**Robot vacuum cleaner with charging dock**

**Who and why**
- A consumer brand wants a robot vacuum for flats with hard floors and short carpet. It cleans daily under beds and sofas, and the owner empties it by hand.
- 50,000 a year, built under contract.

**Size**
- Passes under furniture 85 mm off the floor.
- Turns on the spot within a 360 mm circle, bristles excepted.
- Robot and dock together: 4 kg at most.
- Dock at most 250 mm wide and 120 mm high, with its back against the wall.

**Cleaning**
- Sealed suction of at least 3,500 Pa.
- Sweeps 130 mm in one pass, and reaches 35 mm beyond the body.
- Holds 450 ml of dirt, 0.2 kg.
- Hair can be cleared from the main brush without tools.

**Running**
- Rated 45 W at 14.4 V; 40 minutes at full power; recharged within 8 hours.
- Travels at 0.25 m/s and crosses 12 mm sills.
- Stops at stairs. Touches furniture with no more than 5 N.
- At most 70 dB(A).
- Lasts 600 running hours in dust and hair.
- The top stays free of scratches from wiping and furniture.

**Must fit**
- The brand's mains adapter: 19 V, 0.6 A, plug 5.5 x 2.1 mm.
- Household appliance safety, IEC 60335-2-2, including fire behaviour round the battery.

**Cost**
- USD 70 ex works, with dock and adapter.

**The maker**
- Moulds and assembles small appliances.
- Has no two-shot presses: a second material can only go over a finished part laid in by hand.
- The line builds with parts as they come, without sorting or shimming.

---

**What the brief demands**

Robot and dock may weigh 4 kg. I plan for 3.5 kg, with about 0.25 kg of it in the dock. With 0.2 kg of dirt the robot presses on the floor with about 34 N. On carpet I take a drag of 0.15 x 34 = 5 N. The worst cases are a sill, a jammed brush, a wheel hanging over a stair, and a full bin.

**Decisions**

1. **A round body without a turret.** A square nose 320 mm wide sweeps a radius of 160 x √2 = 226 mm, so it cannot turn in a 360 mm circle. A scanning turret about 20 mm high on this 73 mm body would exceed 85 mm, and a scanner strains the price. The robot therefore steers by gyro, wheel encoders, infrared and touch.

2. **Bin behind, battery in front.** The drive wheels stand on the centre line, 230 mm apart, so the robot turns about its middle. The bin pulls out to the rear. The battery balances it, with the main board above. Roller and blower share the middle.

3. **Four cells.** Forty minutes at 45 W take 30 Wh. A 2,600 mAh 18650 cell holds 9.4 Wh, so three fall short and four in series give 37.4 Wh at 14.4 V. They form a 2 x 2 block, 71 x 37 x 37 mm.

4. **Wheels on swinging gear cases.** A vertical slide would put a fine clearance where hair collects. Instead the gear case is the arm and swings about the motor's axis.
   - The arm is 55.5 mm long and drops 23°: 55.5 x sin 23° = 21.7 mm.
   - A 17 N spring, 27.5 mm above the pivot, presses the tyre down with 17 x 27.5 / 55.5 = 8.4 N. At full drop about 5 N is left.
   - Three stages give 46/12 x 50/12 x 44/12 = 58.6:1. At 90 rpm a 65 mm wheel runs at 0.31 m/s.
   - Carpet needs 5 / 2 x 0.0325 = 0.08 N m a wheel. The motor gives 2.5 mN m x 58.6 x 0.86 = 0.126 N m.
   - The wheel overhangs its ball bearing by 7.5 mm, with a bush 16 mm further in. At 14 N a wheel the bearing carries 14 x 23.5 / 16 = 21 N.

5. **A rubber-bladed roller behind a snap-in guard.** Six chevron blades, 148 mm long, reach 0.8 mm below floor level. The motor turns them through 46/12 x 26/12 = 8.3:1, or 1,100 rpm. The rated 0.05 N m takes 5.8 W. The guard unsnaps by two finger loops, and the roller tilts out of its square socket.

6. **One side brush.** Its bristles reach about 45 mm past the body. Two 10:56 stages give 31.4:1; the motor's 1.4 mN m becomes 0.04 N m after losses, against 0.03 needed.

7. **A 56 mm impeller at 26,000 rpm.** Its rim moves at π x 0.056 x 433 = 76 m/s, so air density x speed² is 1.2 x 76² = 6,900 Pa. A pressure coefficient of 0.55 gives 3,800 Pa. A 40 mm wheel would need 36,400 rpm for the same rim speed, and would whine higher. This motor is brushless, because brushes wear fastest at this speed. The other motors are brushed, which saves money.

8. **Air passes through the bin lid.** It rises through mesh, foam and pleats, runs along the lid into the blower, and leaves through foam behind the right wheel. Rubber grommets carry the blower.

9. **A bumper on two sprung levers.** It moves 4 mm and floats 3 mm to each side, so a slanting hit moves one lever. At rest the levers centre it and block optical gates; a hit clears them.

10. **A glass top.** Clear plastic would scratch. The 297 x 3 mm pane costs 515 g, which the mass limit allows.

11. **A dock with two rising contacts.** Each presses on its pad with 0.8 N. Three infrared beams guide the robot in. The jack sits in the side, so the back can touch the wall.

**How 50,000 a year shapes the pieces**

- **Shells and structure:** moulded PC-ABS, with a flame-retardant V0 grade for chassis, bottom cover and battery door. Housings, ducts and the dock's shell are moulded ABS. Walls are mostly 2 to 3.5 mm with 0.6° of draft.
- **Bin:** moulded PC for tub, front and tray, which are welded together.
- **Gear cases and impeller:** nylon with 30 % glass, for stiffness. The brush case is acetal.
- **Gears:** moulded acetal against nylon; the intermediate ones turn on 2 mm steel pins. One first gear serves both wheels and the roller, and one cover fits both arms; each saves a mould.
- **Tyres, scraper, roller blades, brush hub:** TPE moulded over a part laid in by hand, as there is no two-shot press.
- **Metal:** headed axles, caster stem and dock contacts; stamped charging pads; hobbed brass pinions for roller and brush.
- **Foam and felt:** die-cut.
- **No sorting on the line:** one round seat locates each gear cover and the second is a slot. The top shell's six screws sit in radial slots with 0.5 mm each way.
- **Bought:** motors, cells, bearings, bushes, switches, glass, pleated filter, bristles and screws.

**Leads**

- Most of the robot's leads plug into the edges of the main board. Each wheel has seven cores; the five that run to the arm have slack.
- The pack feeds the board through a 7 A fuse and a 10 A master switch. Its lead is long enough to plug in before the pack goes into its bay.
- A loop in the key board's lead lets the top shell be lifted and unplugged.

**Order of assembly**

1. Build wheel arms, cleaning head, brush gearbox and blower on the bench.
2. Fit caster, drop sensors, speaker and master switch to the chassis.
3. Lay in the arms and screw down their housings.
4. Add the head and hook on the wheel springs; then add brush gearbox, blower, bottom cover and main board.
5. Plug in the top shell and screw it on from below.
6. Slide on the bumper and screw on its strip.
7. Fit battery, door, guard and side brush; bond the glass; slide in the bin.
8. Build the dock, plugging in its board before the tower is lowered.

For service, bin, roller and caster come out by hand. Two screws free the battery door, and one the side brush.

**Check against the brief**

- Height: met, 73.2 mm over the key.
- Turning circle: met, about 328 mm with the bumper out.
- Mass: met, 3.5 kg with dock.
- Dock: met, about 219 mm wide over the jack and 100 mm high.
- Suction: to be tested.
- Sweeping width and reach: met, 148 mm and about 45 mm.
- Dirt: met by volume, but missed in use. 145 cm² x 40 mm, less 45 ml for filter and rails, is about 530 ml. Only about 390 ml of it lies below the top of the inlet, so how full the bin gets in use is to be tested. Lying level, 450 ml would bury the inlet by 60 ml / 145 cm² = 4 mm. Before release bin and body must be made taller and the inlet raised, so that 450 ml leaves it open; the furniture allows 85 - 73.2 = 11.8 mm for this. Raised by all of that, the inlet would stay open by 11.8 - 4 = 8 mm of its 15 at most. How much of it must stay open, and how roller housing, filter, blower duct and roof follow, has to be worked out. The bin rides on two rails; carrying 0.2 kg is to be tested.
- Main brush cleared without tools: met.
- Power: 45 W at 14.4 V isn't shown. The shafts take 30 W, but the 3.3 A planned for the rail make 14.4 x 3.3 = 47.5 W. The losses must be added up and cut by 2.5 W; the total is to be tested.
- Running time: met with a new pack, 37.4 / 47.5 = 47 minutes, but missed with an aged one. Below 85 % of its capacity it no longer lasts 40 minutes; 600 hours take about 760 charges, and such cells usually fall to 80 % within 300 to 500. Larger cells are needed, or the buyer must be asked to allow a replacement pack; that is open. 
- Charging: 2.6 Ah / 0.5 A = 5.2 h plus the final taper; to be tested.
- Speed: met, 0.31 m/s.
- Sills: to be tested. The bumper's lower edge is 16 mm up, but guard and drip tray hang at 6.5 and 7 mm and can drag on a slippery sill. Their drag has to be set against the tyres' grip, and both raised if it wins.
- Stairs: to be tested. The front sensors see an edge only 16 mm before the trailing caster reaches it, and 4 mm if the caster still points forward after reversing. Stopping from 0.31 m/s within 4 mm takes 0.31² / (2 x 0.004) = 12 m/s², more than the tyres can grip: the caster would drop over the edge and could strand the robot. Even at 1 m/s² the robot stops within 0.31² / 2 = 48 mm, and its centre of mass lies about 100 mm behind these sensors, so it should hang on its belly rather than fall; that too is to be tested. After reversing, the controller must therefore let the robot only creep at 0.05 m/s until the caster trails again. At 1 m/s² it then stops within 0.05² / 2 = 1.3 mm, which leaves 2.7 mm, or 0.05 s, to notice the edge. Nothing senses the caster, so the length of the creep is to be found by test, as is whether the sensors notice an edge within the 2.7 mm. The 16 mm take 3 m/s² even without delay. At 1 m/s² the caster would drop over here too, as even 0.25 m/s takes 0.25² / 2 = 31 mm. Before release the caster must stand further behind the sensors, or harder braking be proved.
- Touch: missed at full speed. The levers push back with only 1.7 to 2.1 N, so 4 mm of travel takes up about 8 mJ, while 3.45 kg at 0.31 m/s carries about 165 mJ. The infrared sensors must first slow the robot to about 0.07 m/s; that is to be tested.
- Noise and 600 hours: to be tested.
- Top: glass should resist wiping; furniture contact is to be tested. The polycarbonate key stands 0.2 mm above the glass and would scratch; it must be sunk below it and hard-coated. The PC-ABS rim round the glass lies 1.5 mm lower, but wiping reaches and can scratch it too, so it needs a hard coat as well.
- Adapter: met, by a 5.5 x 2.1 jack and a 0.5 A charger.
- Safety standard: to be tested.
- Price: not costed. Steering without a scanner, brushed motors and shared gears and covers serve it.

Other trade-offs: the robot follows walls by touch, as it has no side wall sensor (to keep to 5 N it must meet them at no more than about 0.07 m/s, or be given one), and the wheels have no brake beyond shorting their motors. The model doesn't yet have the changes due before release: its bin, body and inlet are still the low ones, and caster, key and rim are still as described.

design.py (build123d, millimetres) builds the pieces and their assembly, and ends with product, the parts list, where each made piece names the folder of its shop programs. Its other words: bodies: what moves as one, the first standing still; joins: how the copies of a body hold; joints: a tree, each at 0 in the pose drawn; stops: copies that meet at the end of a range; couples: gears, screws, belts and cables; followers: pushed along until they touch; rolls: how it runs on the floor; springs: their two ends; cables: drawn only; order: each copy with the way it comes from, and how far; show: about six seconds of the product at work; along: threaded on before the wire is fixed; limbs: a latch, tab or flap that bends as part of its piece; yearly: how many are made in a year; spec: the ratings, loads, sizes and flows of such a product; drives: what moves each axis; tools: tool points with their payload. Part 1 of 4:

FILE: design.py
"""Slim round robot vacuum with its charging dock. The nose points to +y, the bin to -y."""

import math
from functools import cache
from math import acos, cos, pi, radians, sin, sqrt, tan

from build123d import *


# ---------------------------------------------------------------- mouldings and screws
THICK, SKIN, WALL, THIN, RIB = 3.5, 3.3, 2.5, 2, 1.3
DRAFT = 0.6  # degrees
LEAN = tan(radians(DRAFT))
PLAY = 0.2
CORNER = 1  # radius of inside corners between walls
SHUT_OFF = 4  # degrees that a step in a mould's parting leans
FAR = 200  # beyond every outline
SIDES = (-1, 1)  # left, right
BOSS, PILOT, CLEAR = 6, 2.3, 3.3  # for thread-forming screws 2.9
SMALL_BOSS, SMALL_PILOT, SMALL_CLEAR = 4.8, 1.75, 2.5  # for thread-forming screws 2.2
EAR, EAR_T, WASHER_T = 8, 3.7, 0.5
PIN, PIN_TIGHT, PIN_SNUG, PIN_CREST, PIN_FREE = 2, 1.98, 2.02, 2.1, 2.15
PIN_VENT, PIN_LIP = 1.2, 0.5  # a lip at each end of its seats shuts a gear pin in
PIN_PLAY = 0.2  # each way along a slotted seat


def pair(*spots):
    """Each spot on the left and on the right."""
    return [(side * x, y) for x, y in spots for side in SIDES]


def bearing_of(radius, angle, centre=(0, 0)):
    """The spot at that radius, so many degrees to the right of the nose."""
    return centre[0] + radius * sin(radians(angle)), centre[1] + radius * cos(radians(angle))


# ---------------------------------------------------------------- outside
BODY_R, HEIGHT = 160, 73
GLASS_R, GLASS_T, TAPE_T = 148.5, 3, 0.5
ROOF_TOP = HEIGHT - GLASS_T - TAPE_T
ROOF = ROOF_TOP - WALL
RIB_Z = ROOF - WALL
COVE_R, CREST_R, CREST_Z, SHOULDER_Z = 150, 157, 71.5, 68.5
SKIRT_Z = 20.7  # lower edge of the top shell
BUMPER_Z = 19.2  # lower edge of the bumper
SHELL_END, BUMPER_TRAVEL = -1, 4
FLOAT = pair((3, 3))  # where a hit from the side puts the bumper's centre
BUMPER = Pos(0, BUMPER_TRAVEL, 0)  # pushed in, it is concentric with the body
BAY_HALF, BAY_TOP = 137.8, 62.8  # opening for the bin
VENT_Z, VENT_PITCH, VENT_H, VENT_L = 58, 6, 1.8, 46
VENT_ENDS = (-68, -70.3, -72.5, -67.5, -62.5)
NOTCH_HALF, TOOTH_X, TOOTH_Z = 15, 3.7, 63.3  # catch for the latch
TOOTH_Y, TOOTH_RAKE = -154.4, tan(radians(12))  # the holding face, raked nearly along the hook's swing
KEY_Y, KEY_W, KEY_L, KEY_PITCH, KEY_TRAVEL = 109, 17, 34.5, 17, 0.25
KEY_Z = ROOF - 0.25  # its flange stands free of the roof, so that neither switch is held down
WINDOW_HALF, WINDOW_Z, WINDOW_H = 85, 44, 14  # infrared window in the bumper

# ---------------------------------------------------------------- chassis
BELLY, THRESHOLD = 9, 15
DECK, DECK_TOP, DECK_R = 15, 18.5, 157
COVER_TOP = BELLY + THICK
HORN_Y, RAIL_X, RAIL_W, RAIL_END, BAY_X, BAY_FRONT = -78, 85.6, 14, -98, 88.6, -48
RAIL_EDGE = 0.8
RIB_ROWS, RIB_ENDS = (10, 22, 48), [(0, 58), *pair((22, 58), (70, 108))]
STEP_R, LEDGE_R, LIP_R, RIM_R, STRIP_R = 143.5, 152.5, 144, 151.2, 152.2
RAMP_R, COVER_R, RAMP_Z = 138, 146.2, 13.7  # the ramp under the nose runs on from the cover to the chassis
FLANGE_R, FLANGE_Z, FLANGE_TOP = 156.3, BUMPER_Z + 0.3, 22.5  # over the bumper's strip
TOWERS, TOWER_TOP, TOWER_PLAY = pair((141, -22), (96.5, -56), (57, 124)), 57, 0.5
BELLY_SCREWS = pair((134, 14), (100, -68), (60, 36), (49, 117))
SEAT_Z = 12.8  # under the heads of the screws in bottom cover and door
STRIP_ANGLES, STRIP_SCREW_R, STRIP_Z, STRIP_BOSS_TOP = (-60, -24, 24, 60), 155.3, THRESHOLD + 1, 29
STRIP_SEAT = STRIP_Z + 1.9
STRIP_SCREWS = [bearing_of(STRIP_SCREW_R, a) for a in STRIP_ANGLES]
LUG_X, LUG_Y, LUG_L = 144.5, 10, 6  # tongues of the strip: the bumper's stops
PACK, PACK_Y = (71, 37, 37), 83.5  # bay for a 4S 18650 pack
BOX_TOP = 51
PACK_PLUG, PACK_PLUG_AT = (7.6, 12.4), (-61, 94.5, 30)  # in a pocket beside the pack, under the door
POCKET_END, LOOP_END = -78, -53  # room for fingers at the plug, and for the loop of the pack's leads
DOOR_ENDS, DOOR_SCREWS = (POCKET_END - THIN, 50.5), [(-62, 78), (44.5, 80)]
PADS, PAD_W, PAD_L, PAD_FACE, PAD_R = pair((30, 116)), 14, 18, 15.4, 1.5
TAB_W, PAD_T, TAB_H, FOLD_L = 4.8, 0.5, 11, 3  # the front tab is a push-on tab 4.8 x 0.5, DIN 46244
FOLD_H = THICK + pi / 2 * 1.5 * PAD_T + FOLD_L  # the rear tab, before it is folded over
TABS = [(x, y + (PAD_L - PAD_T) / 2) for x, y in PADS]
SPEAKER_AT, SPEAKER_SEAT = (-118, -58), DECK_TOP + 1
ROCKER_AT, ROCKER_PANEL = (-95, 88), 1.5
FOAM_X, FOAM_T, FOAM_Y = 121, 6, (HORN_Y + THICK, -38.3)  # across the way of the exhaust, behind the right wheel
SENSOR_R, SENSOR_ANGLES, SENSOR_Z, SENSOR_SCREW = 141.5, (-66, -17.5, 17.5, 66), 3, 11
HOLDER, HOLDER_DROP, LENS_CELL, LENS_D, LENS_T = (14.4, 7.4), 5, 3.3, (3.6, 4.8), 1.1
SENSORS = [Location((*bearing_of(SENSOR_R, a), 0), (0, 0, 180 * (a > 0) - a)) for a in SENSOR_ANGLES]
CASTER_Y, CASTER_TRAIL, CASTER_R, CASTER_W, SKID_Z = 125, 6, 9, 14, 3.2
FORK_R, FORK_TOP, WELL_TOP, SOCKET_TOP, STEM_D = 17, 22, 27, 39, 4

# ---------------------------------------------------------------- gears: module, pinion, wheel
SHIFT, BACKLASH = 0.3, 0.12  # in modules
WHEEL_STAGES = ((0.5, 12, 46), (0.6, 12, 50), (0.8, 12, 44))
IDLER_TEETH, SOCKET_TEETH = 36, 26
BRUSH_STAGE = (0.5, 10, 56)
FACE, CLUSTER, PINION_L, LEAD_IN = 4, 10.5, 5, 0.3
GATE_R, GATE_RELIEF = 3.6, 0.5  # the gate on the side of a hub, and the depth of the groove that it runs in
PINION_GRIP, KNURL = 0.02, 0.06  # a reamed bore is so much under its shaft; a knurl stands so much over it


def centres(module, a, b):
    return module * (a + b) / 2


# ---------------------------------------------------------------- wheel modules
TRACK, WHEEL_R, WHEEL_W, HUB_R, TREAD_R, LUGS = 230, 32.5, 16, 27.5, 30.3, 18
FIRST_PIN = centres(*WHEEL_STAGES[0])
SECOND_PIN = FIRST_PIN + centres(*WHEEL_STAGES[1])
ARM_L = SECOND_PIN + centres(*WHEEL_STAGES[2])
ARM_X, ARM_SPLIT, ARM_T, ARM_NOSE_R, ARM_END_R, DROP = 89, 13, 17, 16.3, 21, 23
GEAR_Z, BEARING_Z, HEX_Z, AXLE_END, AXLE_D, AXLE_HEX, JOURNAL_D = 3.5, 16, 22, 31, 6, 5.2, 4
WHEEL_Z = TRACK / 2 - ARM_X
COLLAR_D, STUB_D, BUSH_Z = 29, 8, 1
ARM_SCREWS, ARM_EAR = [(-12.3, 0), (20, -14.3), (20, 14.3)], (ARM_L + 22.8, 0)
FIN_T, FIN_H, EYE, EYE_R, EYE_HOLE = 4, 31, (3.5, 27.5), 2.7, 2.2
HOUSING = [(85.7, -38), (127.7, -38), (127.7, 41), (111, 41), (111, 76), (85.7, 76)]
SADDLES = ((85.7, 17, COLLAR_D), (108.5, 8, STUB_D))  # x, half width, journal
HOUSING_TOP, HOUSING_FEET = 56, [(131.7, -8), (115, 70), (81.7, 36)]
SPRING_X, SPRING_Z, ANCHOR_Y = ARM_X + ARM_SPLIT - WALL / 2, WHEEL_R + EYE[1], -29.5
ANCHOR_ROOT = HOUSING[0][1] + 3.1
SPRING_FRONT = ARM_L - EYE[0] - EYE_HOLE / 2  # the hooks bear here and at the anchor
SWITCH, SWITCH_FOOT, SWITCH_PITCH, SWITCH_HOLE, SWITCH_LEGS = (12.8, 6.5, 5.8), 1.5, 6.5, 2, (-5.08, 0, 5.08)
BLADE_AT, BLADE_L, BLADE_T = (-5.4, 5.4), 11.8, 0.3  # a microswitch's hinge lever
BLADE_FREE, BLADE_PRESSED = 20, 6  # degrees; it switches half way
SWITCH_PRESSED = BLADE_AT[1] + BLADE_L * sin(radians(BLADE_PRESSED)) + BLADE_T / 2  # from its holes to its striker
DROP_SWITCH = (89.9, ARM_L - FIN_H * sin(radians(DROP)) - FIN_T / 2 * cos(radians(DROP)) - SWITCH_PRESSED)
ARMS = {side: Location(Plane((side * ARM_X, ARM_L, WHEEL_R), (0, -1, 0), (side, 0, 0))) for side in SIDES}

# motors: can diameter and length, boss diameter and height, shaft, half pitch of the M2.5 screws
WHEEL_MOTOR = (24.4, 30.8, 6.4, 1.5, 2, 8.5)
ROLLER_MOTOR = (27.7, 37.8, 10, 2, 2.3, 8)
BRUSH_MOTOR = (32, 19.5, 6.2, 1.5, 2, 8.5)
BLOWER_MOTOR = (28, 16, 8, 0.6, 2.3, 8.5)

# ---------------------------------------------------------------- cleaning head
ROLLER_Y, ROLLER_Z, ROLLER_R = -24, 19, 19.8  # the floor bends each blade back by 0.8 as it passes
BLADES, CHEVRON, CHEVRON_TIP = 6, -20, 35
TROUGH_R, TROUGH_X0, TROUGH_X1 = 23.8, -70.5, 85.4
CORE_Z0, CORE_Z1, CORE_D, SLEEVE_D, SQUARE, SQUARE_END = 3, 152, 17.8, 22, 6.5, -4
PORT_Z, PORT_W, PORT_H, PORT_Y, LAND, GASKET_T = 31, 70, 15, -52, 3, 3
FELT = (4.4, 8.5, 1)  # inner and outer radius, thickness
HEAD_EARS = [(-20, 3.8), (62, 3.8), *pair((62, -51))]
IDLER_PIN = FIRST_PIN + centres(*WHEEL_STAGES[1][:2], IDLER_TEETH)
DRIVE_L = IDLER_PIN + centres(WHEEL_STAGES[1][0], IDLER_TEETH, SOCKET_TEETH)
DRIVE_TILT, DRIVE_SPLIT, DRIVE_T, DRIVE_GEAR_Z, PILOT_D, CAP_W = 35, 11, 15, 2.3, 19.4, 12
SOCKET_BUSH = (12, 16, 6)  # bore, outside, length
SOCKET_BUSH_Z, SOCKET_LIP_D = -1, 13  # a lip of the case keeps the bush in while the roller is out
SOCKET_BUSH_TOP = SOCKET_BUSH_Z + SOCKET_BUSH[2]
DRIVE_EARS, DRIVE_LUGS = [(18, 17.6), (8, -18.6), (56.5, 11)], [(32.3, 21.7), (46, 26.5)]
DRIVE_WAY = Vector(0, -cos(radians(DRIVE_TILT)), -sin(radians(DRIVE_TILT)))
DRIVE = Location(Plane(Vector(TROUGH_X0, ROLLER_Y, ROLLER_Z) - DRIVE_WAY * DRIVE_L, DRIVE_WAY, (-1, 0, 0)))
ROLLER = DRIVE * Location((DRIVE_L, 0, 0), (180, 0, 0))
GUARD_Z, GUARD_HALF, MOUTH_HALF, SNAP_X, SNAP_W, BARB = 6.5, 26, 17.8, 48, 12, 0.9
PINCH_W, PINCH_TOP, PINCH_Y, FINGER = 20, 26, ROLLER_Y + GUARD_HALF + 5.5, 13  # the front tabs, and the notch at each for a finger
SCRAPER_KEYS = [(x, ROLLER_Y - 20.5) for x in range(-54, 67, 24)]

# ---------------------------------------------------------------- side brush
BRUSH_AT, BRUSH_REACH, TUFT_ROOT, TUFT_Z, TUFT_DIP = (95, 95), 74, 8, 9, 14
TUFT_GRIP, TUFT_R, BRUSH_WELL = 10, (1.3, 2.1), 38  # the length that the hub holds; radius there and at the tip
BRUSH_PIN = centres(*BRUSH_STAGE)
BRUSH_L, BRUSH_CASE_R, BRUSH_CASE_H, BRUSH_GEAR_Z, BRUSH_FACE, BRUSH_CLUSTER = 2 * BRUSH_PIN, 17.5, 11.7, 2.4, 3, 6.6
BRUSH_SHAFT, BRUSH_SQUARE, BRUSH_SHAFT_Z = 6, 4.2, 9
BRUSH_ROOM = 2 * BRUSH_CASE_R + 2.8  # in the chassis' rim
BRUSH_EARS, BRUSH_PEGS = [(10, 21.6), (10, -21.6)], [(-11, 9), (-11, -9)]  # the first peg locates the lid
BRUSH_UNIT = Pos(BRUSH_AT[0] - BRUSH_L, BRUSH_AT[1], DECK_TOP)

# ---------------------------------------------------------------- blower
BLOWER = Pos(10, 28.5, 39.5)
IMPELLER_D, EYE_D, VANES, VANE_Z, VANE_TOP, DISC_T = 56, 26, 9, 3.7, 10.1, 1.2
BLOWER_SHAFT = 10
VOLUTE_R, VOLUTE_STEP, TONGUE_Y, SCROLL_H, PAN = 30.3, 2, -16, 12, 3
OUTLET_X, OUTLET_Y, COOLING = (38, 71), -39, [(x, y) for x in (-6, 6) for y in (-6, 6)]
SCROLL_SCREWS, SCROLL_PEGS = [(-25, 25.5), (-34.5, -14), (31, -9.5)], [(18, 28), (28, -37.6)]
MOUNTS, GROMMET_F, GROMMET_T = [(31, 26.5), (41, 1), (-42, 10.5)], 1.8, 1.5
DUCT_H, DUCT_HALF, DUCT_END = 9, 35, PORT_Y + 0.15
DUCT_Y = DUCT_END - BLOWER.position.Y

# ---------------------------------------------------------------- bin
BIN_FRONT, BIN_BACK, BIN_RIM, LID_Z, BIN_TOP = -54, -130, 51, 52, 62.4  # tub and lid
LID_WALL, LID_GASKET_T = 3.2, 1.5
BIN_CORNERS = [(88, BIN_FRONT), (88, HORN_Y - 0.3), (129, HORN_Y - 0.3), (111, -108), (84, BIN_BACK)]
TRAY_Z, TRAY_TOP, TRAY_ENDS, TRAY_INNER = 7, 20.3, (-66, -71), 112
TONGUE, TONGUE_Z = (38.7, 34.5), 11.5
FASCIA_END = -79  # its ends run out in a land behind the shell's edges
TRAY_NOTCHES, TRAY_RELIEF_Z, NOTCH_FLOOR_R = ((43.7, 49), (60, 76.7)), 10, 154
GRIP_HALF, GRIP_Z = 23.5, (15.5, 34.5)
POCKET_X, POCKET_Z, SHELF_X, SHELF_Y, PANE_X, PANE_Z = (47.5, 83), (26.3, 42.5), 56, -135.5, (63, 79), (27.6, 39.5)
LATCH_W, LATCH_Z, LATCH_R, LATCH_TRAVEL, LATCH_FACE, LATCH_MID = 29, (45, 61), 4.5, 3, 161, 152.5
LATCH_BACK, LATCH_PIN_L, LATCH_SWING = 146, 36, 6.8  # it swings about the axis of the lid's hinge
HOOK_TOP, HOOK_GAP, HOOK_RAMP = 64.9, 0.35, 18
HINGE_X, HINGE_Y, HINGE_Z, HINGE_L, KNUCKLE_R, LID_OPEN = 37, -134.5, 58.8, 18, 3.5, 104
CATCH_X, CATCH_Y, CATCH_Z, CATCH_END, CATCH_GAP = -48, BIN_FRONT + 1.3, 44.5, 40.5, 6.6
CATCH_W, CATCH_TAB = 18, (4.5, 6)  # the tab for the thumb flares out and down
FILTER_HALF, FILTER_BACK, FILTER_Z = 48, -103.2, 43
OUTLET_Z, STUDS, TRAY_PEGS = (54.2, 60.2), pair((20, 43.4)), pair((60, -118))
BIN_SWITCH, BIN_LEAD_X = (47, BIN_FRONT + SWITCH_PRESSED), 35

# ---------------------------------------------------------------- bumper levers and boards
LEVER_AT, LEVER_Z, LEVER_T, LEVER_TIP_R, LEVER_ANGLE = (85, 108), 60.5, 3.4, 3, 52
VANE_X, LEVER_STOP_X, POST_D = 50, 66, 5.2
LEVER_SPRING_X, LEVER_SEAT_Y, LEVER_FACE_Y = 107, 82, 98
PCB, COPPER, BOARD_Z = 1.6, 0.1, 53.5  # COPPER: room for tracks and mask
BOARD = [(56, 66), (56, 114), (44, 118), (44, 132)]
BOARD_SCREWS = pair((49, 72.5), (36, 115))
KEY_BOARD_Z, KEY_SCREWS = 60.8, pair((14.5, 0))
EYE_BOARD_Y, EYE_SCREWS = 147.5, pair((30, 0))
HOMING_X, RECEIVER_X, EMITTER_X = 3.6, 16.5, 22.5
# socket series by pitch: name, width beyond the outer pins, depth, height
SERIES = {2: ("PH", 3.9, 7.6, 4.8), 2.5: ("XH", 4.9, 11.5, 6.1), 3.96: ("VH", 3.9, 15.4, 8.5)}
POWER_POSTS = 13.4  # from the mouth of a VH socket to its posts
WHEEL_PINS, DROP_PINS = ("MOTOR1", "MOTOR2", "+3V3", "GND", "HALL", "LIFT", "RETURN"), ("GLOW", "SENSE", "GND")
# sockets of the main board: pitch, pins from the first on, place of the mouth, heading; boards and leads all follow this list
SOCKETS = {
    "speaker": (2, ("SPEAKER_FEED", "SPEAKER_SINK"), (-41, 66), 180),
    "battery": (3.96, ("GND", "NTC", "PACK"), (-30.7, 66), 180),
    "master switch": (3.96, ("FUSED", "VM"), (-19.6, 66), 180),
    "roller": (2.5, ("ROLLER1", "ROLLER2"), (-10.7, 66), 180),
    "blower": (2.5, ("TACHO", "BLOWER", "GND", "VM"), (22, 66), 180),
    "left wheel": (2, WHEEL_PINS[::-1], (-56, 85), 90), "left side drop": (2, DROP_PINS, (-56, 98), 90),
    "right wheel": (2, WHEEL_PINS, (56, 85), -90), "right side drop": (2, DROP_PINS, (56, 98), -90),
    "left nose drop": (2, DROP_PINS, (-37, 132), 0), "right nose drop": (2, DROP_PINS, (26, 132), 0),
    "pads": (2, ("GND", "DOCK"), (-26, 132), 0),
    "keys": (2, ("START", "GND", "LAMP", "HOME", "BIN"), (-12.5, 132), 0),
    "bumper": (2, ("GND", "OBSTACLE_R", "HOME_R", "PULSE", "HOME_L", "OBSTACLE_L", "+3V3"), (5, 132), 0),
    "side brush": (2, ("VM", "BRUSH_SINK"), (38, 132), 0),
}
DOCK_SOCKETS = {"jack": (2.5, ("+19V", "GND"), (24, 26), 0), "contacts": (2, ("GND", "CONTACT"), (0, 26), 0)}  # on the back of the dock board
ALL_SOCKETS = SOCKETS | DOCK_SOCKETS


def across(name, pin):
    """How far that pin lies from the middle of its socket."""
    pitch, pins = ALL_SOCKETS[name][:2]
    return pitch * ((len(pins) - 1) / 2 - pins.index(pin))


# ---------------------------------------------------------------- dock
DOCK_HALF, DOCK_Y, DOCK_DEPTH, DOCK_RADII, DOCK_SEAM, DOCK_H = 107.5, 166, 19.5, (5, 14), 87.5, 100
DOCK_BACK, PLATE_Z, PLATE_TOP, SOLE_T = 205, 1, 5.5, 1.2
PRONG, SLOT_END, PLATE_TIP, PLATE_NECK = (18.5, 39.5), 144, 102, 153
DOCK_MID = DOCK_Y + DOCK_DEPTH / 2
DOCK_POSTS, DOCK_POST_TOP = pair((46, DOCK_MID), (78, DOCK_MID)), 87
DOCK_DRAW = 0.6  # the cap's bosses end so far above the posts, so that the screws clamp the tower
DOCK_FEET = pair((92, 163), (92, 196))
DOCK_WINDOW = [(101, DOCK_SEAM), (100, 60), (95, 35), (87, 25), (73, 21)]
LAMP, BEAM_Z, BEAM_PITCH, BEAM_SCREWS, BEAM_GAP = (11, 2.8), 44, 6, pair((25, 44)), 8
JACK_Y, JACK_Z = 179.5, 14  # in the right side, so that the back stands against the wall
CONTACT_D, CONTACT_FLANGE, CONTACT_H, CONTACT_LIFT, HUMP_TOP = 6, 8, 5, 1.4, 7.4
CONTACT_Z, CONTACT_RIM, CONTACT_BORE, CONTACT_DOME = BELLY - PAD_T - CONTACT_H, 0.8, 4.3, 1.5
DOCK_FACE = Location((0, DOCK_Y, DOCK_SEAM), (-DRAFT, 0, 0)) * Pos(0, 0, -DOCK_SEAM)  # leans with the front wall


# ================================================================ sketches and features
def rect(x0, x1, y0, y1, radius=0):
    with BuildSketch() as sketch:
        with Locations(((x0 + x1) / 2, (y0 + y1) / 2)):
            Rectangle(abs(x1 - x0), abs(y1 - y0))
        if radius:
            fillet(sketch.vertices(), radius)
    return sketch.sketch


def patch(width, length, at=(0, 0), radius=0):
    return rect(at[0] - width / 2, at[0] + width / 2, at[1] - length / 2, at[1] + length / 2, radius)


def dots(diameter, *spots):
    with BuildSketch() as sketch:
        with Locations(*(spots or [(0, 0)])):
            Circle(diameter / 2)
    return sketch.sketch


def outline(corners, radius=0):
    clockwise = sum(a[0] * b[1] - a[1] * b[0] for a, b in zip(corners, [*corners[1:], corners[0]])) < 0
    with BuildSketch() as sketch:
        Polygon(*(corners[::-1] if clockwise else corners), align=None)
        if radius:
            fillet(sketch.vertices(), radius)
    return sketch.sketch


def twin(corners, radius=0):
    """The outline through the corners of its right half and their mirror images."""
    return outline([*corners, *((-x, y) for x, y in reversed(corners))], radius)


def bar(a, b, width):
    """A slot between two centres."""
    with BuildSketch() as sketch:
        SlotCenterPoint(((a[0] + b[0]) / 2, (a[1] + b[1]) / 2), b, width)
    return sketch.sketch


def oval(width, height, at=(0, 0)):
    dx, dy = max(width - height, 0) / 2, max(height - width, 0) / 2
    return bar((at[0] - dx, at[1] - dy), (at[0] + dx, at[1] + dy), min(width, height))


def aimed_slots(width, play, datum, *spots):
    """Short slots that point at the datum, and so take up what two mouldings differ in shrinkage."""
    ways = [(Vector(*spot) - Vector(*datum)).normalized() * play for spot in spots]
    return Sketch() + [bar((x - way.X, y - way.Y), (x + way.X, y + way.Y), width) for (x, y), way in zip(spots, ways)]


def link(r0, length, r1):
    """Two circles on the x axis and the tangents between them."""
    s = (r0 - r1) / length
    c = sqrt(1 - s * s)
    with BuildSketch() as sketch:
        with BuildLine():
            ThreePointArc((r0 * s, r0 * c), (-r0, 0), (r0 * s, -r0 * c))
            ThreePointArc((length + r1 * s, -r1 * c), (length + r1, 0), (length + r1 * s, r1 * c))
            for way in SIDES:
                Line((r0 * s, way * r0 * c), (length + r1 * s, way * r1 * c))
        make_face()
    return sketch.sketch


def inset(shape, amount):
    with BuildSketch() as sketch:
        add(shape)
        offset(amount=-amount, kind=Kind.INTERSECTION)
    return sketch.sketch


def band(r0, r1, centre=(0, 0)):
    return dots(2 * r1, centre) - dots(2 * r0, centre)


def across_flats(size, sides=6):
    with BuildSketch() as sketch:
        RegularPolygon(size / 2, sides, major_radius=False)
    return sketch.sketch


def teeth(module, count, shift=SHIFT):
    """A 20 degree involute gear. A pinion (shifted out) has a tooth on +x, a wheel (shifted in) a gap."""
    angle, pitch = radians(20), module * count / 2
    base, tip, root = pitch * cos(angle), pitch + module * (1 + shift), pitch - module * (1.25 - shift)
    start = max(root, base)

    def flank(r):
        roll = acos(min(1, base / r))
        return (pi / 2 + 2 * shift * tan(angle) - BACKLASH) / count + tan(angle) - angle - tan(roll) + roll

    def at(r, a):
        return r * cos(a), r * sin(a)

    edges, step = [], 2 * pi / count
    for k in range(count):
        mid = (k + 0.5 * (shift < 0)) * step
        for way in SIDES:
            edges.append(Edge.make_three_point_arc(*(at(r, mid + way * flank(r)) for r in (start, 0.6 * start + 0.4 * tip, tip))))
            if start > root:
                edges.append(Edge.make_line(at(root, mid + way * flank(start)), at(start, mid + way * flank(start))))
        edges.append(Edge.make_line(at(tip, mid - flank(tip)), at(tip, mid + flank(tip))))
        edges.append(Edge.make_line(at(root, mid + flank(start)), at(root, mid + step - flank(start))))
    with BuildSketch() as sketch:
        add(Face(Wire(edges)))
    return sketch.sketch


def drafted(sketch, z0, z1, draft=DRAFT, on=Plane.XY):
    """The sketch extruded from z0 to z1, narrowing on the way."""
    solids = [Solid.extrude(face, (0, 0, z1 - z0)) for face in sketch.faces()]
    if draft:
        walls = [[face for face in solid.faces() if abs(face.normal_at().Z) < 0.5] for solid in solids]
        solids = [solid.draft(faces, Plane.XY, draft if z1 > z0 else -draft) for solid, faces in zip(solids, walls)]
    return on.offset(z0) * Part(Compound(solids).wrapped)


def pad(sketch, z0, z1, draft=DRAFT, on=Plane.XY):
    add(drafted(sketch, z0, z1, draft, on))


def cut(sketch, z0, z1, draft=DRAFT, on=Plane.XY):
    add(drafted(sketch, z0, z1, draft, on), mode=Mode.SUBTRACT)


def rounded(room, mouth, radius=CORNER):
    """The room with all its corners rounded, but for those at the level of its mouth."""
    return room.solid().fillet(radius, [edge for edge in room.edges() if abs(edge.center().Z - mouth) > 0.01])


def pocket(sketch, mouth, floor, draft=DRAFT, radius=CORNER, on=Plane.XY):
    add(on * rounded(drafted(sketch, mouth, floor, draft), mouth, radius), mode=Mode.SUBTRACT)


def turned(section, centre=(0, 0)):
    """The section (radius, z) revolved about an upright axis; its seam lies at the back."""
    solid = revolve((Plane.XZ * section).faces(), Axis.Z, mode=Mode.PRIVATE)
    return Location((*centre, 0), (0, 0, -90)) * solid


def on_unit(unit, spots):
    """Where spots of a unit lie on the deck."""
    return [tuple((unit * Pos(*spot)).position)[:2] for spot in spots]


def motor_holes(motor):
    return [(0, -motor[5]), (0, motor[5])]


def switch_holes():
    return pair((SWITCH_PITCH / 2, 0))


def mirrored(part, about):
    with BuildPart() as other:
        add(mirror(part, about, mode=Mode.PRIVATE))
    return other.part


# ================================================================ shell and bumper
def skin_r(z):
    return BODY_R - (z - BUMPER_Z) * LEAN


def rim_section(bottom, *under):
    """Cove, crest, chamfer and side wall, which top shell and bumper share; under: the corners of the ceiling, inward."""
    with BuildSketch() as section:
        with BuildLine():
            cove = TangentArc((COVE_R, ROOF_TOP), (CREST_R - 0.8, CREST_Z), tangent=(1, 0))
            Polyline(cove @ 1, (CREST_R, CREST_Z), (skin_r(SHOULDER_Z), SHOULDER_Z), (skin_r(bottom), bottom),
                     (skin_r(bottom) - SKIN, bottom), *under, (under[-1][0], ROOF_TOP), cove @ 0)
        make_face()
    return section.sketch


def clear_of_bumper(radius):
    """What a ring of the bumper with this inner radius leaves free, wherever it floats."""
    return (dots(2 * radius, FLOAT[0]) & dots(2 * radius, FLOAT[1])) + rect(-FAR, FAR, -FAR, SHELL_END)


def key_opening(gap, y=KEY_Y):
    return oval(KEY_W + 2 * gap, KEY_L + 2 * gap, (0, y))


def bay_opening():
    return twin([(BAY_HALF + 0.7, 0), (BAY_HALF, BAY_TOP)], 1.5)


SHELL_CEILING = [(skin_r(ROOF) - SKIN, ROOF), (CREST_R - 1.8, ROOF + 1.2), (LEDGE_R + 0.5, ROOF), (STEP_R - 1, ROOF)]


def exhaust_walls():
    """From the blower's mouth over the roller housing to the bay's front wall."""
    (left, right), (x, y, z) = OUTLET_X, BLOWER.position
    mouth, inner = y + OUTLET_Y - 0.5, BIN_SWITCH[0] + 7.5
    corners = [(x + left - 2.2, mouth), (inner, -30), (inner, BAY_FRONT - THIN), (88, BAY_FRONT - THIN), (88, BAY_FRONT), (inner + 2.2, BAY_FRONT), (inner + 2.2, -29.5), (x + left, mouth)]
    walls = drafted(outline(corners), ROOF, DECK_TOP + 7) - drafted(arch(TROUGH_R + 0.5, 0), 0, FAR, 0, Plane.YZ)
    lintels = ((HOUSING[0][0] - 0.2, z + SCROLL_H + THIN + 0.5), (HOUSING[0][0] + 1.5, HOUSING_TOP + 0.1))
    return walls + [drafted(rect(x + left - 2.2, end, mouth - 0.5, mouth + 1.5), ROOF, foot) for end, foot in lintels]


@cache
def make_top_shell():
    with BuildPart() as shell:
        add(turned(rim_section(SKIRT_Z, *SHELL_CEILING)))
        cut(rect(-FAR, FAR, SHELL_END, FAR), HEIGHT, DECK)
        cut(bay_opening(), 60, FAR, 0, Plane.XZ)
        for side in SIDES:  # exhaust slots
            slots = [oval(VENT_L, VENT_H, (end + VENT_L / 2, VENT_Z - k * VENT_PITCH)) for k, end in enumerate(VENT_ENDS)]
            cut(Sketch() + slots, side * 130, side * FAR, 0, Plane.YZ)
        cut(twin([(NOTCH_HALF + 1, BAY_TOP - 3), (NOTCH_HALF, ROOF + 0.3)], 2.5), CREST_R - 4, FAR, 0, Plane.XZ)
        tooth = outline([(-159.2, ROOF + 0.6), (-159.2, ROOF - 0.4), (TOOTH_Y - 0.9, TOOTH_Z), (TOOTH_Y, TOOTH_Z), (TOOTH_Y + 5.2 * TOOTH_RAKE, TOOTH_Z + 5.2)])
        for side in SIDES:
            pad(tooth, side * (TOOTH_X - 1.1), side * (TOOTH_X + 1.1), 0, Plane.YZ)
        pad(dots(2 * STEP_R) & clear_of_bumper(LIP_R - PLAY), ROOF, ROOF_TOP, 0)
        # ledge under the bumper's lip, ribs, rails over the bin and the bay's front wall
        pad(band(STEP_R - WALL, LEDGE_R) & rect(-FAR, FAR, 12, FAR), RIB_Z, ROOF, 0)
        grid = [patch(RIB, 300, (x, 0)) for x in (-80, -40, 0, 40, 80)] + [patch(160, RIB, (0, y)) for y in range(-120, 81, 40)]
        field = dots(2 * STEP_R - 2) - patch(42, 46, (0, KEY_Y))
        pad(field, ROOF_TOP - THICK, ROOF, 0)
        pad((Sketch() + grid) & field, RIB_Z, ROOF, 0)
        pad(Sketch() + [rect(x - 0.9, x + 0.9, -125, BAY_FRONT - 1) for x in (-55, 55)], ROOF, BIN_TOP + 0.3)
        pad(rect(-88, 88, BAY_FRONT - THIN, BAY_FRONT), ROOF, 44)
        cut(rect(-DUCT_HALF - 4, BIN_SWITCH[0] + 7.5, BAY_FRONT - 3, BAY_FRONT + 1), 43, BIN_TOP + 0.3)
        # walls that lead the exhaust behind the right wheel to the slots, and skirts that shut the wheel wells
        add(exhaust_walls())
        for side in SIDES:
            well = outline([(side * x, y) for x, y in HOUSING], 3)
            skirt = drafted(inset(well, 0.5) - inset(well, 0.5 + 1.8), ROOF, HOUSING_TOP + 0.1)
            gaps = patch(10, 6, (side * SPRING_X, HOUSING[0][1])) + patch(8, 17, (side * HOUSING[0][0], DROP_SWITCH[1] + 1))  # for anchor and switch
            add(skirt - drafted(gaps, HOUSING_TOP, HOUSING_TOP + SWITCH[2] + PLAY))
            cut(patch(WHEEL_W + 2, 30, (side * TRACK / 2, 0), 2), RIB_Z, ROOF + 0.5, 0)  # room over the tread
        pad(dots(2.4, *((BIN_LEAD_X + way * 2.1, y) for way in SIDES for y in (-4, 26, 56))), ROOF, RIB_Z - 1.6)  # hold the bin switch's leads
        # bosses for towers, key board, levers and bin switch
        pad(dots(BOSS + 0.4, *TOWERS), ROOF, TOWER_TOP)
        cut(dots(PILOT, *TOWERS), TOWER_TOP, ROOF + 0.5, 0)
        with Locations((0, KEY_Y)):
            pad(dots(SMALL_BOSS, *KEY_SCREWS), ROOF, KEY_BOARD_Z + PCB)
            cut(dots(SMALL_PILOT, *KEY_SCREWS), KEY_BOARD_Z, ROOF + 1, 0)
        pad(dots(EAR, *pair(LEVER_AT)), ROOF, LEVER_Z + LEVER_T + PLAY, 0)
        pad(dots(POST_D, *pair(LEVER_AT)), RIB_Z, LEVER_Z - PLAY)
        cut(dots(SMALL_PILOT, *pair(LEVER_AT)), LEVER_Z - 1, ROOF + 0.5, 0)
        for x, y in pair((LEVER_SPRING_X, LEVER_SEAT_Y)):
            pad(rect(x - 4, x + 4, y - THIN, y + 4) - rect(x - 2.4, x + 2.4, y, y + 5), ROOF, LEVER_Z - 1)
        pad(dots(3, *pair((LEVER_STOP_X, LEVER_AT[1] - 3.55))), ROOF, LEVER_Z)  # the levers rest on these, and centre the bumper
        with Locations(BIN_SWITCH):
            pad(dots(3.6, *switch_holes()), ROOF, BIN_TOP - 0.5)
            pad(dots(SWITCH_HOLE - 0.1, *switch_holes()), BIN_TOP - 0.5, BIN_TOP - 5.5, 0)
        keepers = [patch(8, RIB + PLAY, spot) for spot in pair(DROP_SWITCH)]  # over the wheel-drop switches
        pad(Sketch() + keepers, ROOF, HOUSING_TOP + SWITCH[2] + 0.05)
        cut(key_opening(0.25), ROOF, HEIGHT, 0)
    return shell.part


def make_top_plate():
    with BuildPart() as plate:
        pad(dots(2 * GLASS_R), 0, GLASS_T, 0)
        chamfer(plate.edges().sort_by(Axis.Z)[-1], 0.8)
        cut(key_opening(0.3), 0, GLASS_T, 0)
    return plate.part


def make_top_tape():
    with BuildPart() as tape:
        pad(band(STEP_R - 16, STEP_R - 4), 0, TAPE_T, 0)
    return tape.part


def make_key():
    switch_top = KEY_BOARD_Z + PCB + TACT_SWITCH_H - KEY_Z
    with BuildPart() as key:
        pad(key_opening(0, 0), 0, HEIGHT - KEY_Z + 0.2)
        fillet(key.edges().group_by(Axis.Z)[-1], 0.5)
        pad(key_opening(1.8, 0), -1.2, 0, 0)
        pocket(key_opening(-1.4, 0), -1.2, HEIGHT - KEY_Z - 1.6, radius=0.7)
        pad(dots(2.6, (0, -KEY_PITCH / 2), (0, KEY_PITCH / 2)), HEIGHT - KEY_Z - 1.6, switch_top)
    return key.part


def window_opening(gap):
    return patch(2 * (WINDOW_HALF + gap), WINDOW_H + 2 * gap, (0, WINDOW_Z), 5 + gap)


def skin(z0, z1, inner, outer):
    """A ring that follows the side wall, between two distances from its outer face."""
    return turned(outline([(skin_r(z0) + inner, z0), (skin_r(z0) + outer, z0), (skin_r(z1) + outer, z1), (skin_r(z1) + inner, z1)]))


BEAD_Y = 3.4
BEAD = [(COVE_R + 2, SHOULDER_Z), (COVE_R + 2, ROOF_TOP + 0.8), (CREST_R - 1, CREST_Z + 0.8), (CREST_R + 0.4, CREST_Z + 0.8), (BODY_R + 0.6, SHOULDER_Z + 0.5), (BODY_R + 0.6, SHOULDER_Z)]
BUMPER_CEILING = [(skin_r(ROOF + PLAY) - SKIN, ROOF + PLAY), (LIP_R, ROOF + 0.5)]


def window_rebate(reach, depth):
    """A layer of the side wall, so far round the window: from a depth under the outer face to the rebate's floor."""
    return skin(WINDOW_Z - WINDOW_H, WINDOW_Z + WINDOW_H, -depth, -WALL) & drafted(window_opening(reach), -120, -BODY_R, 0, Plane.XZ)


def behind_bumper():
    return drafted(rect(-FAR, FAR, -FAR, 0.6), HEIGHT, BUMPER_Z)


def make_bumper():
    with BuildPart() as bumper:
        add(turned(rim_section(BUMPER_Z, *BUMPER_CEILING)))
        for side in SIDES:  # beads at both ends, up the side and over the rim
            pad(rect(side * (BODY_R - 1.8), side * (BODY_R + 1.2), -2, BEAD_Y), BUMPER_Z, SHOULDER_Z + 0.5)
            pad(outline([(side * r, z) for r, z in BEAD]), 0, 0.6 - BEAD_Y, 0, Plane.XZ)
        add(behind_bumper(), mode=Mode.SUBTRACT)
        cut(window_opening(PLAY), -125, -BODY_R - 1, 0, Plane.XZ)
        add(window_rebate(3.3, SKIN + 1), mode=Mode.SUBTRACT)
        for angle in STRIP_ANGLES:  # bosses for the strip
            boss = bar(bearing_of(STRIP_SCREW_R, angle), bearing_of(BODY_R, angle), SMALL_BOSS) & dots(2 * BODY_R - 2)
            pad(boss, STRIP_BOSS_TOP, BUMPER_Z)
        cut(dots(SMALL_PILOT, *STRIP_SCREWS), BUMPER_Z, STRIP_BOSS_TOP - 1)
    return bumper.part


def make_bumper_window():
    low, high = WINDOW_Z - WINDOW_H, WINDOW_Z + WINDOW_H
    with BuildPart() as window:
        add(skin(low, high, -WALL - 1.5, -WALL - 0.05) & drafted(window_opening(3), -120, -BODY_R, 0, Plane.XZ))
        add(skin(low, high, -WALL - 0.1, -0.3) & drafted(window_opening(0), -125, -BODY_R - 1, 0, Plane.XZ))
        with Locations((0, 0, WINDOW_Z)):
            pad(dots(SMALL_BOSS, *EYE_SCREWS), -154.5, -EYE_BOARD_Y, DRAFT, Plane.XZ)
            cut(dots(SMALL_PILOT, *EYE_SCREWS), -EYE_BOARD_Y, -EYE_BOARD_Y - 6, 0, Plane.XZ)
    return window.part


HOOD_R = skin_r(WINDOW_Z + 6) - WALL - 1.6  # just inside the window


def make_sensor_hood():
    """A wall between the two homing receivers, up to the window."""
    with BuildPart() as hood:
        pad(patch(2 * RECEIVER_X - 4.6, 12, radius=1) + patch(2 * EMITTER_X + 7.8, 7.8, radius=1.5), COPPER, HOOD_R + 0.1 - EYE_BOARD_Y)
        cut(band(HOOD_R, FAR, (0, -EYE_BOARD_Y)), -7, 7, 0, Plane.XZ)
        pad(oval(2 * EYE_SCREWS[1][0] + 9, 9), COPPER, 1.5, 0)
        for side in SIDES:
            cut(rect(side * 0.6, side * (RECEIVER_X - 3.7), -4.6, 4.6), 0, 9)
        cut(Sketch() + [patch(4.9, 5, spot, 0.4) for spot in pair((RECEIVER_X, 0), (EMITTER_X, 0))], 0, 9)
        cut(dots(SMALL_BOSS + PLAY, *EYE_SCREWS), 0, 1.5, 0)
    return hood.part


def make_bumper_strip():
    with BuildPart() as strip:
        add(turned(outline([(STRIP_R + 0.05, STRIP_Z), (BODY_R - 1.6, STRIP_Z), (BODY_R, BUMPER_Z - 0.8), (BODY_R, BUMPER_Z), (STRIP_R, BUMPER_Z)])))
        cut(rect(-FAR, FAR, -FAR, 0), BUMPER_Z, STRIP_Z - 1, -DRAFT)
        for x, y in FLOAT:  # room for the chassis
            cut(dots(2 * RIM_R + 0.6, (-x, -y)), STRIP_Z, BUMPER_Z)
        for side in SIDES:
            pad(rect(side * LUG_X, side * (BODY_R - 3), LUG_Y, LUG_Y + LUG_L), BUMPER_Z, STRIP_Z)
        cut(dots(SMALL_CLEAR, *STRIP_SCREWS), STRIP_Z, BUMPER_Z, 0)
        cut(Sketch() + [bar((x, y), (0.95 * x, 0.95 * y), 4.6) for x, y in STRIP_SCREWS], STRIP_Z, STRIP_SEAT, 0)  # hides the heads
    return strip.part


LEVER_TIP = bearing_of(skin_r(LEVER_Z + LEVER_T) - SKIN - LEVER_TIP_R - 0.02, LEVER_ANGLE, (0, BUMPER_TRAVEL))


@cache
def make_right_lever():
    x, y = LEVER_AT
    with BuildPart() as lever:
        arms = bar((0, 0), (LEVER_TIP[0] - x, LEVER_TIP[1] - y), 2 * LEVER_TIP_R) + rect(VANE_X - x - 1, 0, -2, 2)
        pad(arms + dots(10) + patch(6, 4, (LEVER_SPRING_X - x, LEVER_FACE_Y - y + 2)), 0, LEVER_T, 0)
        cut(dots(POST_D + 0.25), 0, LEVER_T, 0)
        pad(patch(1.2, 2.4, (VANE_X - x, 0)), 0, -4)  # vane for the optical gate
        pad(dots(3, (LEVER_SPRING_X - x, LEVER_T / 2)), y - LEVER_FACE_Y, y - LEVER_FACE_Y + 3, 0, Plane.XZ)  # peg for the spring
    return lever.part


def make_left_lever():
    return mirrored(make_right_lever(), Plane.YZ)


# ================================================================ chassis
def wheel_openings(front):
    corners = [(88.4, -35.3), (125, -35.3), (125, 38.3), (108.3, 38.3), (108.3, front), (88.4, front)]
    return Sketch() + [outline([(side * x, y) for x, y in corners]) for side in SIDES]


def pack_bay(grow):
    return patch(PACK[0] + 1.8 + 2 * grow, PACK[1] + 1.8 + 2 * grow, (0, PACK_Y), 1.5 + grow)


def caster_well(grow):
    """It shares its flat back with the battery box."""
    return dots(2 * (FORK_R + 1 + grow), (0, CASTER_Y)) + rect(-14 - grow, 14 + grow, CASTER_Y - FORK_R - 2.2 - grow, CASTER_Y, 1)


def plug_pocket(grow, end=POCKET_END):
    half = PACK_Y + PACK[1] / 2 + 0.9 - PACK_PLUG_AT[1]
    return rect(end - grow, -PACK[0] / 2 + 4, PACK_PLUG_AT[1] - half - grow, PACK_PLUG_AT[1] + half + grow, 1.5 + grow)


def tower(spots, foot, top, base=DECK, floor=THIN):
    """A hollow post, cored from below."""
    pad(dots(foot, *spots), base + THIN, top)
    cut(dots(foot - 3.6, *spots), base, top - floor)


def pinch_slots():
    return Sketch() + [rect(x - PINCH_W / 2 - 0.3, x + PINCH_W / 2 + 0.3, ROLLER_Y, PINCH_Y + 0.1) for x in (-SNAP_X, SNAP_X)]


def finger_notches():
    return Sketch() + [patch(FINGER, 2 * FINGER, spot, 4) for spot in pair((SNAP_X, PINCH_Y))]


def lug_notches():
    return Sketch() + [rect(side * (LUG_X - FLOAT[1][0] - 0.3), side * BODY_R, LUG_Y, LUG_Y + LUG_L + BUMPER_TRAVEL) for side in SIDES]


def saddle(half):
    """From the side; its ends lean, as the halves of the wheel housing's mould shut along them."""
    return Pos(ARM_L, 0) * twin([(half + (WHEEL_R - DECK_TOP) * tan(radians(SHUT_OFF)), DECK_TOP), (half, WHEEL_R)])


def saddle_notch(half, journal):
    return (saddle(half) + dots(journal + 0.25, (ARM_L, WHEEL_R))) & rect(0, FAR, DECK_TOP, FAR)


def grille(at):
    return Sketch() + [oval(2, 2 * sqrt(11**2 - x * x), (at[0] + x, at[1])) for x in range(-8, 9, 4)]


# the nose: a lip that centres the bottom cover, the ramp, and the flange over the bumper's strip
NOSE = [(COVER_R + PLAY, DECK_TOP), (COVER_R + PLAY, DECK), (COVER_R + 0.25, RAMP_Z + PLAY), (COVER_R + 1, RAMP_Z + PLAY), (RIM_R - 0.05, THRESHOLD + 1.6),
        (RIM_R, FLANGE_Z), (FLANGE_R, FLANGE_Z), (FLANGE_R - 0.05, FLANGE_TOP), (RIM_R - 2, FLANGE_TOP), (RIM_R - 2, DECK_TOP)]

@cache
def make_chassis():
    mounts, brush_ears, caster = on_unit(BLOWER, MOUNTS), on_unit(BRUSH_UNIT, BRUSH_EARS), (0, CASTER_Y)
    feet, mount_z = pair(*HOUSING_FEET), BLOWER.position.Z
    with BuildPart() as chassis:
        add(turned(outline(NOSE)))
        cut(rect(-FAR, FAR, -FAR, SHELL_END), BELLY, TOWER_TOP, 0)
        notches = [Rot(0, 0, -angle) * rect(-8, 8, RIM_R - 0.3, FAR) for angle in STRIP_ANGLES]
        cut(dots(2 * BODY_R) - clear_of_bumper(FLANGE_R) + notches + rect(-FAR, FAR, -FAR, SHELL_END + PLAY), FLANGE_Z, FLANGE_TOP, 0)
        rails = [outline([(side * x, y) for x, y in ((RAIL_X, HORN_Y), (RAIL_X, RAIL_END), (RAIL_X + RAIL_W - 4, RAIL_END), (RAIL_X + RAIL_W, HORN_Y))]) for side in SIDES]
        deck = (dots(2 * DECK_R) & rect(-FAR, FAR, HORN_Y, SHELL_END)) + (dots(2 * COVER_R + 2) & rect(-FAR, FAR, SHELL_END, FAR)) + rails
        deck -= [rect(-RAIL_X, RAIL_X, -FAR, BIN_FRONT + 0.2), wheel_openings(ARM_L + ARM_NOSE_R + 1.2), patch(ROCKER_SWITCH_CUT_L, ROCKER_SWITCH_CUT_W, ROCKER_AT)]
        deck -= [rect(-85.9, 85.8, ROLLER_Y - TROUGH_R - PLAY, ROLLER_Y + TROUGH_R + PLAY), rect(-85.9, TROUGH_X0 + 0.5, -5, 6)]
        deck -= [patch(SNAP_W + 1, 2 * (GUARD_HALF + PLAY), (side * SNAP_X, ROLLER_Y)) for side in SIDES] + [pinch_slots()]
        deck -= [grille(SPEAKER_AT), dots(10.4, BRUSH_AT), *(patch(8, 5, tab, 1.5) for tab in TABS), *(place * patch(HOLDER[0] + 0.3, HOLDER[1] + 0.3) for place in SENSORS)]
        pad(deck, DECK, DECK_TOP, 0)
        rear = chassis.edges().filter_by_position(Axis.Z, DECK_TOP - 0.1, DECK_TOP + 0.1).filter_by_position(Axis.Y, -FAR, BIN_FRONT)
        chamfer([edge for edge in rear if abs(edge.center().X) < RAIL_X + RAIL_W], RAIL_EDGE)  # the rails clear the rounded steps of the tub
        cut(patch(ROCKER_SWITCH_CUT_L + 5, ROCKER_SWITCH_CUT_W + 3, ROCKER_AT), DECK + ROCKER_PANEL, DECK_TOP, 0)
        # rims, screens behind the bumper's gaps, walls of the bin's bay
        pad(band(RIM_R - THICK - PLAY, RIM_R - PLAY) & rect(-FAR, FAR, 20, FAR), DECK_TOP, LEVER_Z - 2)
        cut(dots(BRUSH_ROOM, BRUSH_AT), LEVER_Z, DECK_TOP)
        cut(bar(BRUSH_AT, bearing_of(RIM_R, 45), 20), LEVER_Z, FLANGE_TOP)  # the rim ends in a land on both sides
        cut(band(RIM_R - 5, RIM_R + 1) & rect(-56, 56, 0, FAR), LEVER_Z, 32)  # view for the obstacle board
        pad(band(RIM_R - THICK - 0.1, RIM_R - 0.1) & rect(-FAR, FAR, -12, 24), DECK_TOP, 62)
        pad(band(DECK_R - THICK, DECK_R - 0.6) & rect(-FAR, FAR, HORN_Y + 1, -8), DECK_TOP, 24)
        for side in SIDES:
            corners = [(BAY_X, BAY_FRONT), (BAY_X, HORN_Y + 2), (BAY_X + 2, HORN_Y), (135, HORN_Y), (135, HORN_Y + THICK),
                       (BAY_X + THICK + 1, HORN_Y + THICK), (BAY_X + THICK, HORN_Y + THICK + 1), (BAY_X + THICK, BAY_FRONT)]
            pad(outline([(side * x, y) for x, y in corners]), DECK_TOP, RIB_Z - 0.5)
            for x, half, journal in SADDLES:
                add(drafted(rect(side * x, side * (x + WALL), 0, FAR), DECK_TOP, WHEEL_R) & drafted(saddle(half - 0.15), -FAR, FAR, 0, Plane.YZ))
                cut(dots(journal + 0.25, (ARM_L, WHEEL_R)), side * (x - 2.2), side * (x + WALL + 0.5), 0, Plane.YZ)
        cut(lug_notches(), RAMP_Z, FLANGE_Z, 0)
        for x in (FOAM_X - FOAM_T / 2 - 1, FOAM_X + FOAM_T / 2 + 1):  # a slot for the exhaust foam
            pad(rect(x - 1, x + 1, HORN_Y + 1, FOAM_Y[0] + 3), DECK_TOP, 50)
            pad(rect(x - 1, x + 1, HORN_Y + 1, FOAM_Y[1] - 0.5), DECK_TOP, DECK_TOP + 6)
        # battery box, caster well, speaker ring
        pad(patch(PACK[0] + 1.8 + 2 * THICK, PACK[1] + 1.8 + 2 * THIN, (0, PACK_Y), THICK), DECK_TOP, BOX_TOP)
        pad(plug_pocket(THIN), DECK_TOP, PACK_PLUG_AT[2] + THIN)
        pad(plug_pocket(THIN, LOOP_END), DECK_TOP, BOX_TOP)
        pad(pack_bay(THIN) + plug_pocket(THIN), DECK, BELLY + WALL)
        pad(caster_well(WALL), DECK_TOP, WELL_TOP + WALL)
        pad(dots(9, caster), WELL_TOP + WALL, SOCKET_TOP)
        cut(pack_bay(0), BELLY + WALL, BOX_TOP - THIN)
        cut(plug_pocket(0), BELLY + WALL, PACK_PLUG_AT[2])
        cut(plug_pocket(0, LOOP_END), BELLY + WALL, BOX_TOP - THIN)
        cut(patch(PACK_PLUG[0] + 0.3, PACK_PLUG[1] + 0.3, PACK_PLUG_AT), PACK_PLUG_AT[2], PACK_PLUG_AT[2] + THIN, 0)
        cut(caster_well(0), DECK, WELL_TOP)
        cut(dots(STEM_D + PLAY, caster), WELL_TOP, SOCKET_TOP, 0)
        cut(dots(GRIP_RING[0] + 0.4, caster), WELL_TOP, WELL_TOP + 1.5, 20)  # cones that close the stem's ring
        cut(dots(GRIP_RING[0], caster), SOCKET_TOP, SOCKET_TOP - 0.4, 45)
        pad(band(SPEAKER_D / 2 - SPEAKER_RIM, SPEAKER_D / 2 + 1.7, SPEAKER_AT), DECK_TOP, DECK_TOP + 3, 0)
        cut(dots(SPEAKER_D + PLAY, SPEAKER_AT), SPEAKER_SEAT, DECK_TOP + 3, 0)
        ribs = [patch(168, 1.6, (0, y)) for y in RIB_ROWS] + [rect(x - 0.8, x + 0.8, RIB_ROWS[0], y) for x, y in RIB_ENDS]
        pad(Sketch() + ribs - plug_pocket(1) - finger_notches(), DECK, COVER_TOP + PLAY)
        # towers for top shell, main board and blower
        tower(TOWERS, 11.4, TOWER_TOP + 1, floor=1 + THIN)
        cut(aimed_slots(BOSS + 0.5, TOWER_PLAY, (0, 0), *TOWERS), TOWER_TOP, TOWER_TOP + 1, 0)  # radial seats keep the shell centred
        cut(aimed_slots(CLEAR, TOWER_PLAY, (0, 0), *TOWERS), TOWER_TOP - THIN, TOWER_TOP, 0)
        tower(BOARD_SCREWS, 7.6, BOARD_Z, floor=9)
        cut(dots(PILOT + 0.1, *BOARD_SCREWS), BOARD_Z, BOARD_Z - 9)
        tower(mounts, 8, mount_z - GROMMET_F)
        pad(dots(5, *mounts), mount_z - GROMMET_F, mount_z + GROMMET_T + GROMMET_F)
        cut(dots(SMALL_PILOT, *mounts), mount_z - GROMMET_F - THIN, mount_z + 5, 0)
        # bosses
        pad(dots(BOSS, *feet, *HEAD_EARS), DECK, COVER_TOP + PLAY)
        pad(dots(BOSS, *BELLY_SCREWS, *DOOR_SCREWS), DECK_TOP, 24.5)
        pad(dots(BOSS, *brush_ears), DECK_TOP, DECK_TOP + BRUSH_CASE_H - WALL)
        cut(dots(PILOT, *feet, *HEAD_EARS, *BELLY_SCREWS, *DOOR_SCREWS), 12, 30, 0)
        cut(dots(PILOT + 0.1, *brush_ears), DECK_TOP + BRUSH_CASE_H - WALL, DECK)
        with Locations(*SENSORS):
            pad(dots(SMALL_BOSS, (SENSOR_SCREW, 0)), DECK_TOP, DECK_TOP + SENSOR_Z, 0)
            cut(dots(SMALL_PILOT, (SENSOR_SCREW, 0)), DECK, DECK_TOP + SENSOR_Z, 0)
    return chassis.part


def sunk_screws(spots):
    """Cups that reach up to the deck and hide a screw's head."""
    pad(dots(10, *spots), BELLY + WALL, DECK)
    cut(dots(6.2, *spots), BELLY, SEAT_Z)
    cut(dots(CLEAR, *spots), SEAT_Z, DECK, 0)


def door_outline(gap):
    return patch(DOOR_ENDS[1] - DOOR_ENDS[0] + 2 * gap, PACK[1] + 5.8 + 2 * gap, (sum(DOOR_ENDS) / 2, PACK_Y), 4 + gap)


COVER_INSIDE = [(RAMP_R + THICK, DECK), (RAMP_R - 1, COVER_TOP), (0, COVER_TOP)]


def make_bottom_cover():
    with BuildPart() as cover:
        add(turned(outline([(0, BELLY), (RAMP_R, BELLY), (COVER_R, RAMP_Z), (COVER_R, DECK), *COVER_INSIDE])))
        holes = wheel_openings(ARM_L + 1) + rect(-90, 90, -35.3, 2.9) + rect(-RAIL_X - 0.5, RAIL_X + 0.5, -FAR, 0) + rect(-FAR, FAR, -FAR, HORN_Y)
        holes += [door_outline(PLAY), dots(2 * FORK_R + 1.2, (0, CASTER_Y)), dots(BRUSH_WELL, BRUSH_AT), grille(SPEAKER_AT)]
        holes += [patch(ROCKER_SWITCH_L + 3, ROCKER_SWITCH_W + 3, ROCKER_AT, 2), pinch_slots(), finger_notches(), lug_notches()]
        holes += [dots(8, *TOWERS[2:]), *(bar((x, y), (1.1 * x, y), 8) for x, y in TOWERS[:2])]  # the driver reaches the top shell's screws
        holes += [Rot(0, 0, -a) * rect(-HOLDER[0] / 2 - 0.3, HOLDER[0] / 2 + 0.3, SENSOR_R - HOLDER[1] / 2 - 0.3, FAR, 1.5) for a in SENSOR_ANGLES]
        holes += [patch(TAB_W + PLAY, 2 * PAD_T + PLAY, (x, y + way * (PAD_L / 2 - PAD_T + 0.05))) for x, y in PADS for way in SIDES]
        cut(holes, BELLY, DECK)
        sunk_screws(BELLY_SCREWS)
    return cover.part


def make_battery_door():
    with BuildPart() as door:
        pad(door_outline(0), BELLY, BELLY + WALL, 0)
        sunk_screws(DOOR_SCREWS)
    return door.part


def make_charging_pad(folded=True):
    """Its rear tab is folded over inside the bottom cover."""
    def loop(top):
        return rect(-PAD_L / 2, PAD_L / 2, 0, top, 2 * PAD_T) - rect(-PAD_L / 2 + PAD_T, PAD_L / 2 - PAD_T, PAD_T, top - PAD_T, PAD_T)

    if folded:
        rear = loop(THICK + 2 * PAD_T) & rect(-PAD_L, 2 * PAD_T + FOLD_L - PAD_L / 2, 0, FAR)
    else:
        rear = loop(FAR) & rect(-PAD_L, 0, 0, FOLD_H)
    with BuildPart() as contact:
        pad(rear + (loop(FAR) & rect(0, PAD_L, 0, TAB_H)), -TAB_W / 2, TAB_W / 2, 0, Plane.YZ)
        pad(patch(PAD_W, PAD_FACE, radius=PAD_R), 0, PAD_T, 0)
    return contact.part


def make_sensor_holder():
    """Black, with a wall between emitter and receiver; each has a lens of its own."""
    cells = pair((LENS_CELL, 0))
    with BuildPart() as holder:
        pad(patch(*HOLDER, radius=1.5), 0, -HOLDER_DROP)
        pad(patch(HOLDER[0] + 2, HOLDER[1] + 1.4, radius=1.5), 0, SENSOR_Z - COPPER, 0)
        cut(Sketch() + [patch(5.2, 5.2, spot, 0.6) for spot in cells], SENSOR_Z, LENS_T - HOLDER_DROP)
        cut(dots(LENS_D[0] + 0.1, *cells), -HOLDER_DROP, 0, 0)
    return holder.part


def make_sensor_lens():
    with BuildPart() as lens:
        pad(dots(LENS_D[0]), 0, -LENS_T, 0)
        pad(dots(LENS_D[1]) & rect(-FAR, LENS_D[0] / 2 + 0.2, -FAR, FAR), 0, LENS_T, 0)  # with a flat for the gate
    return lens.part
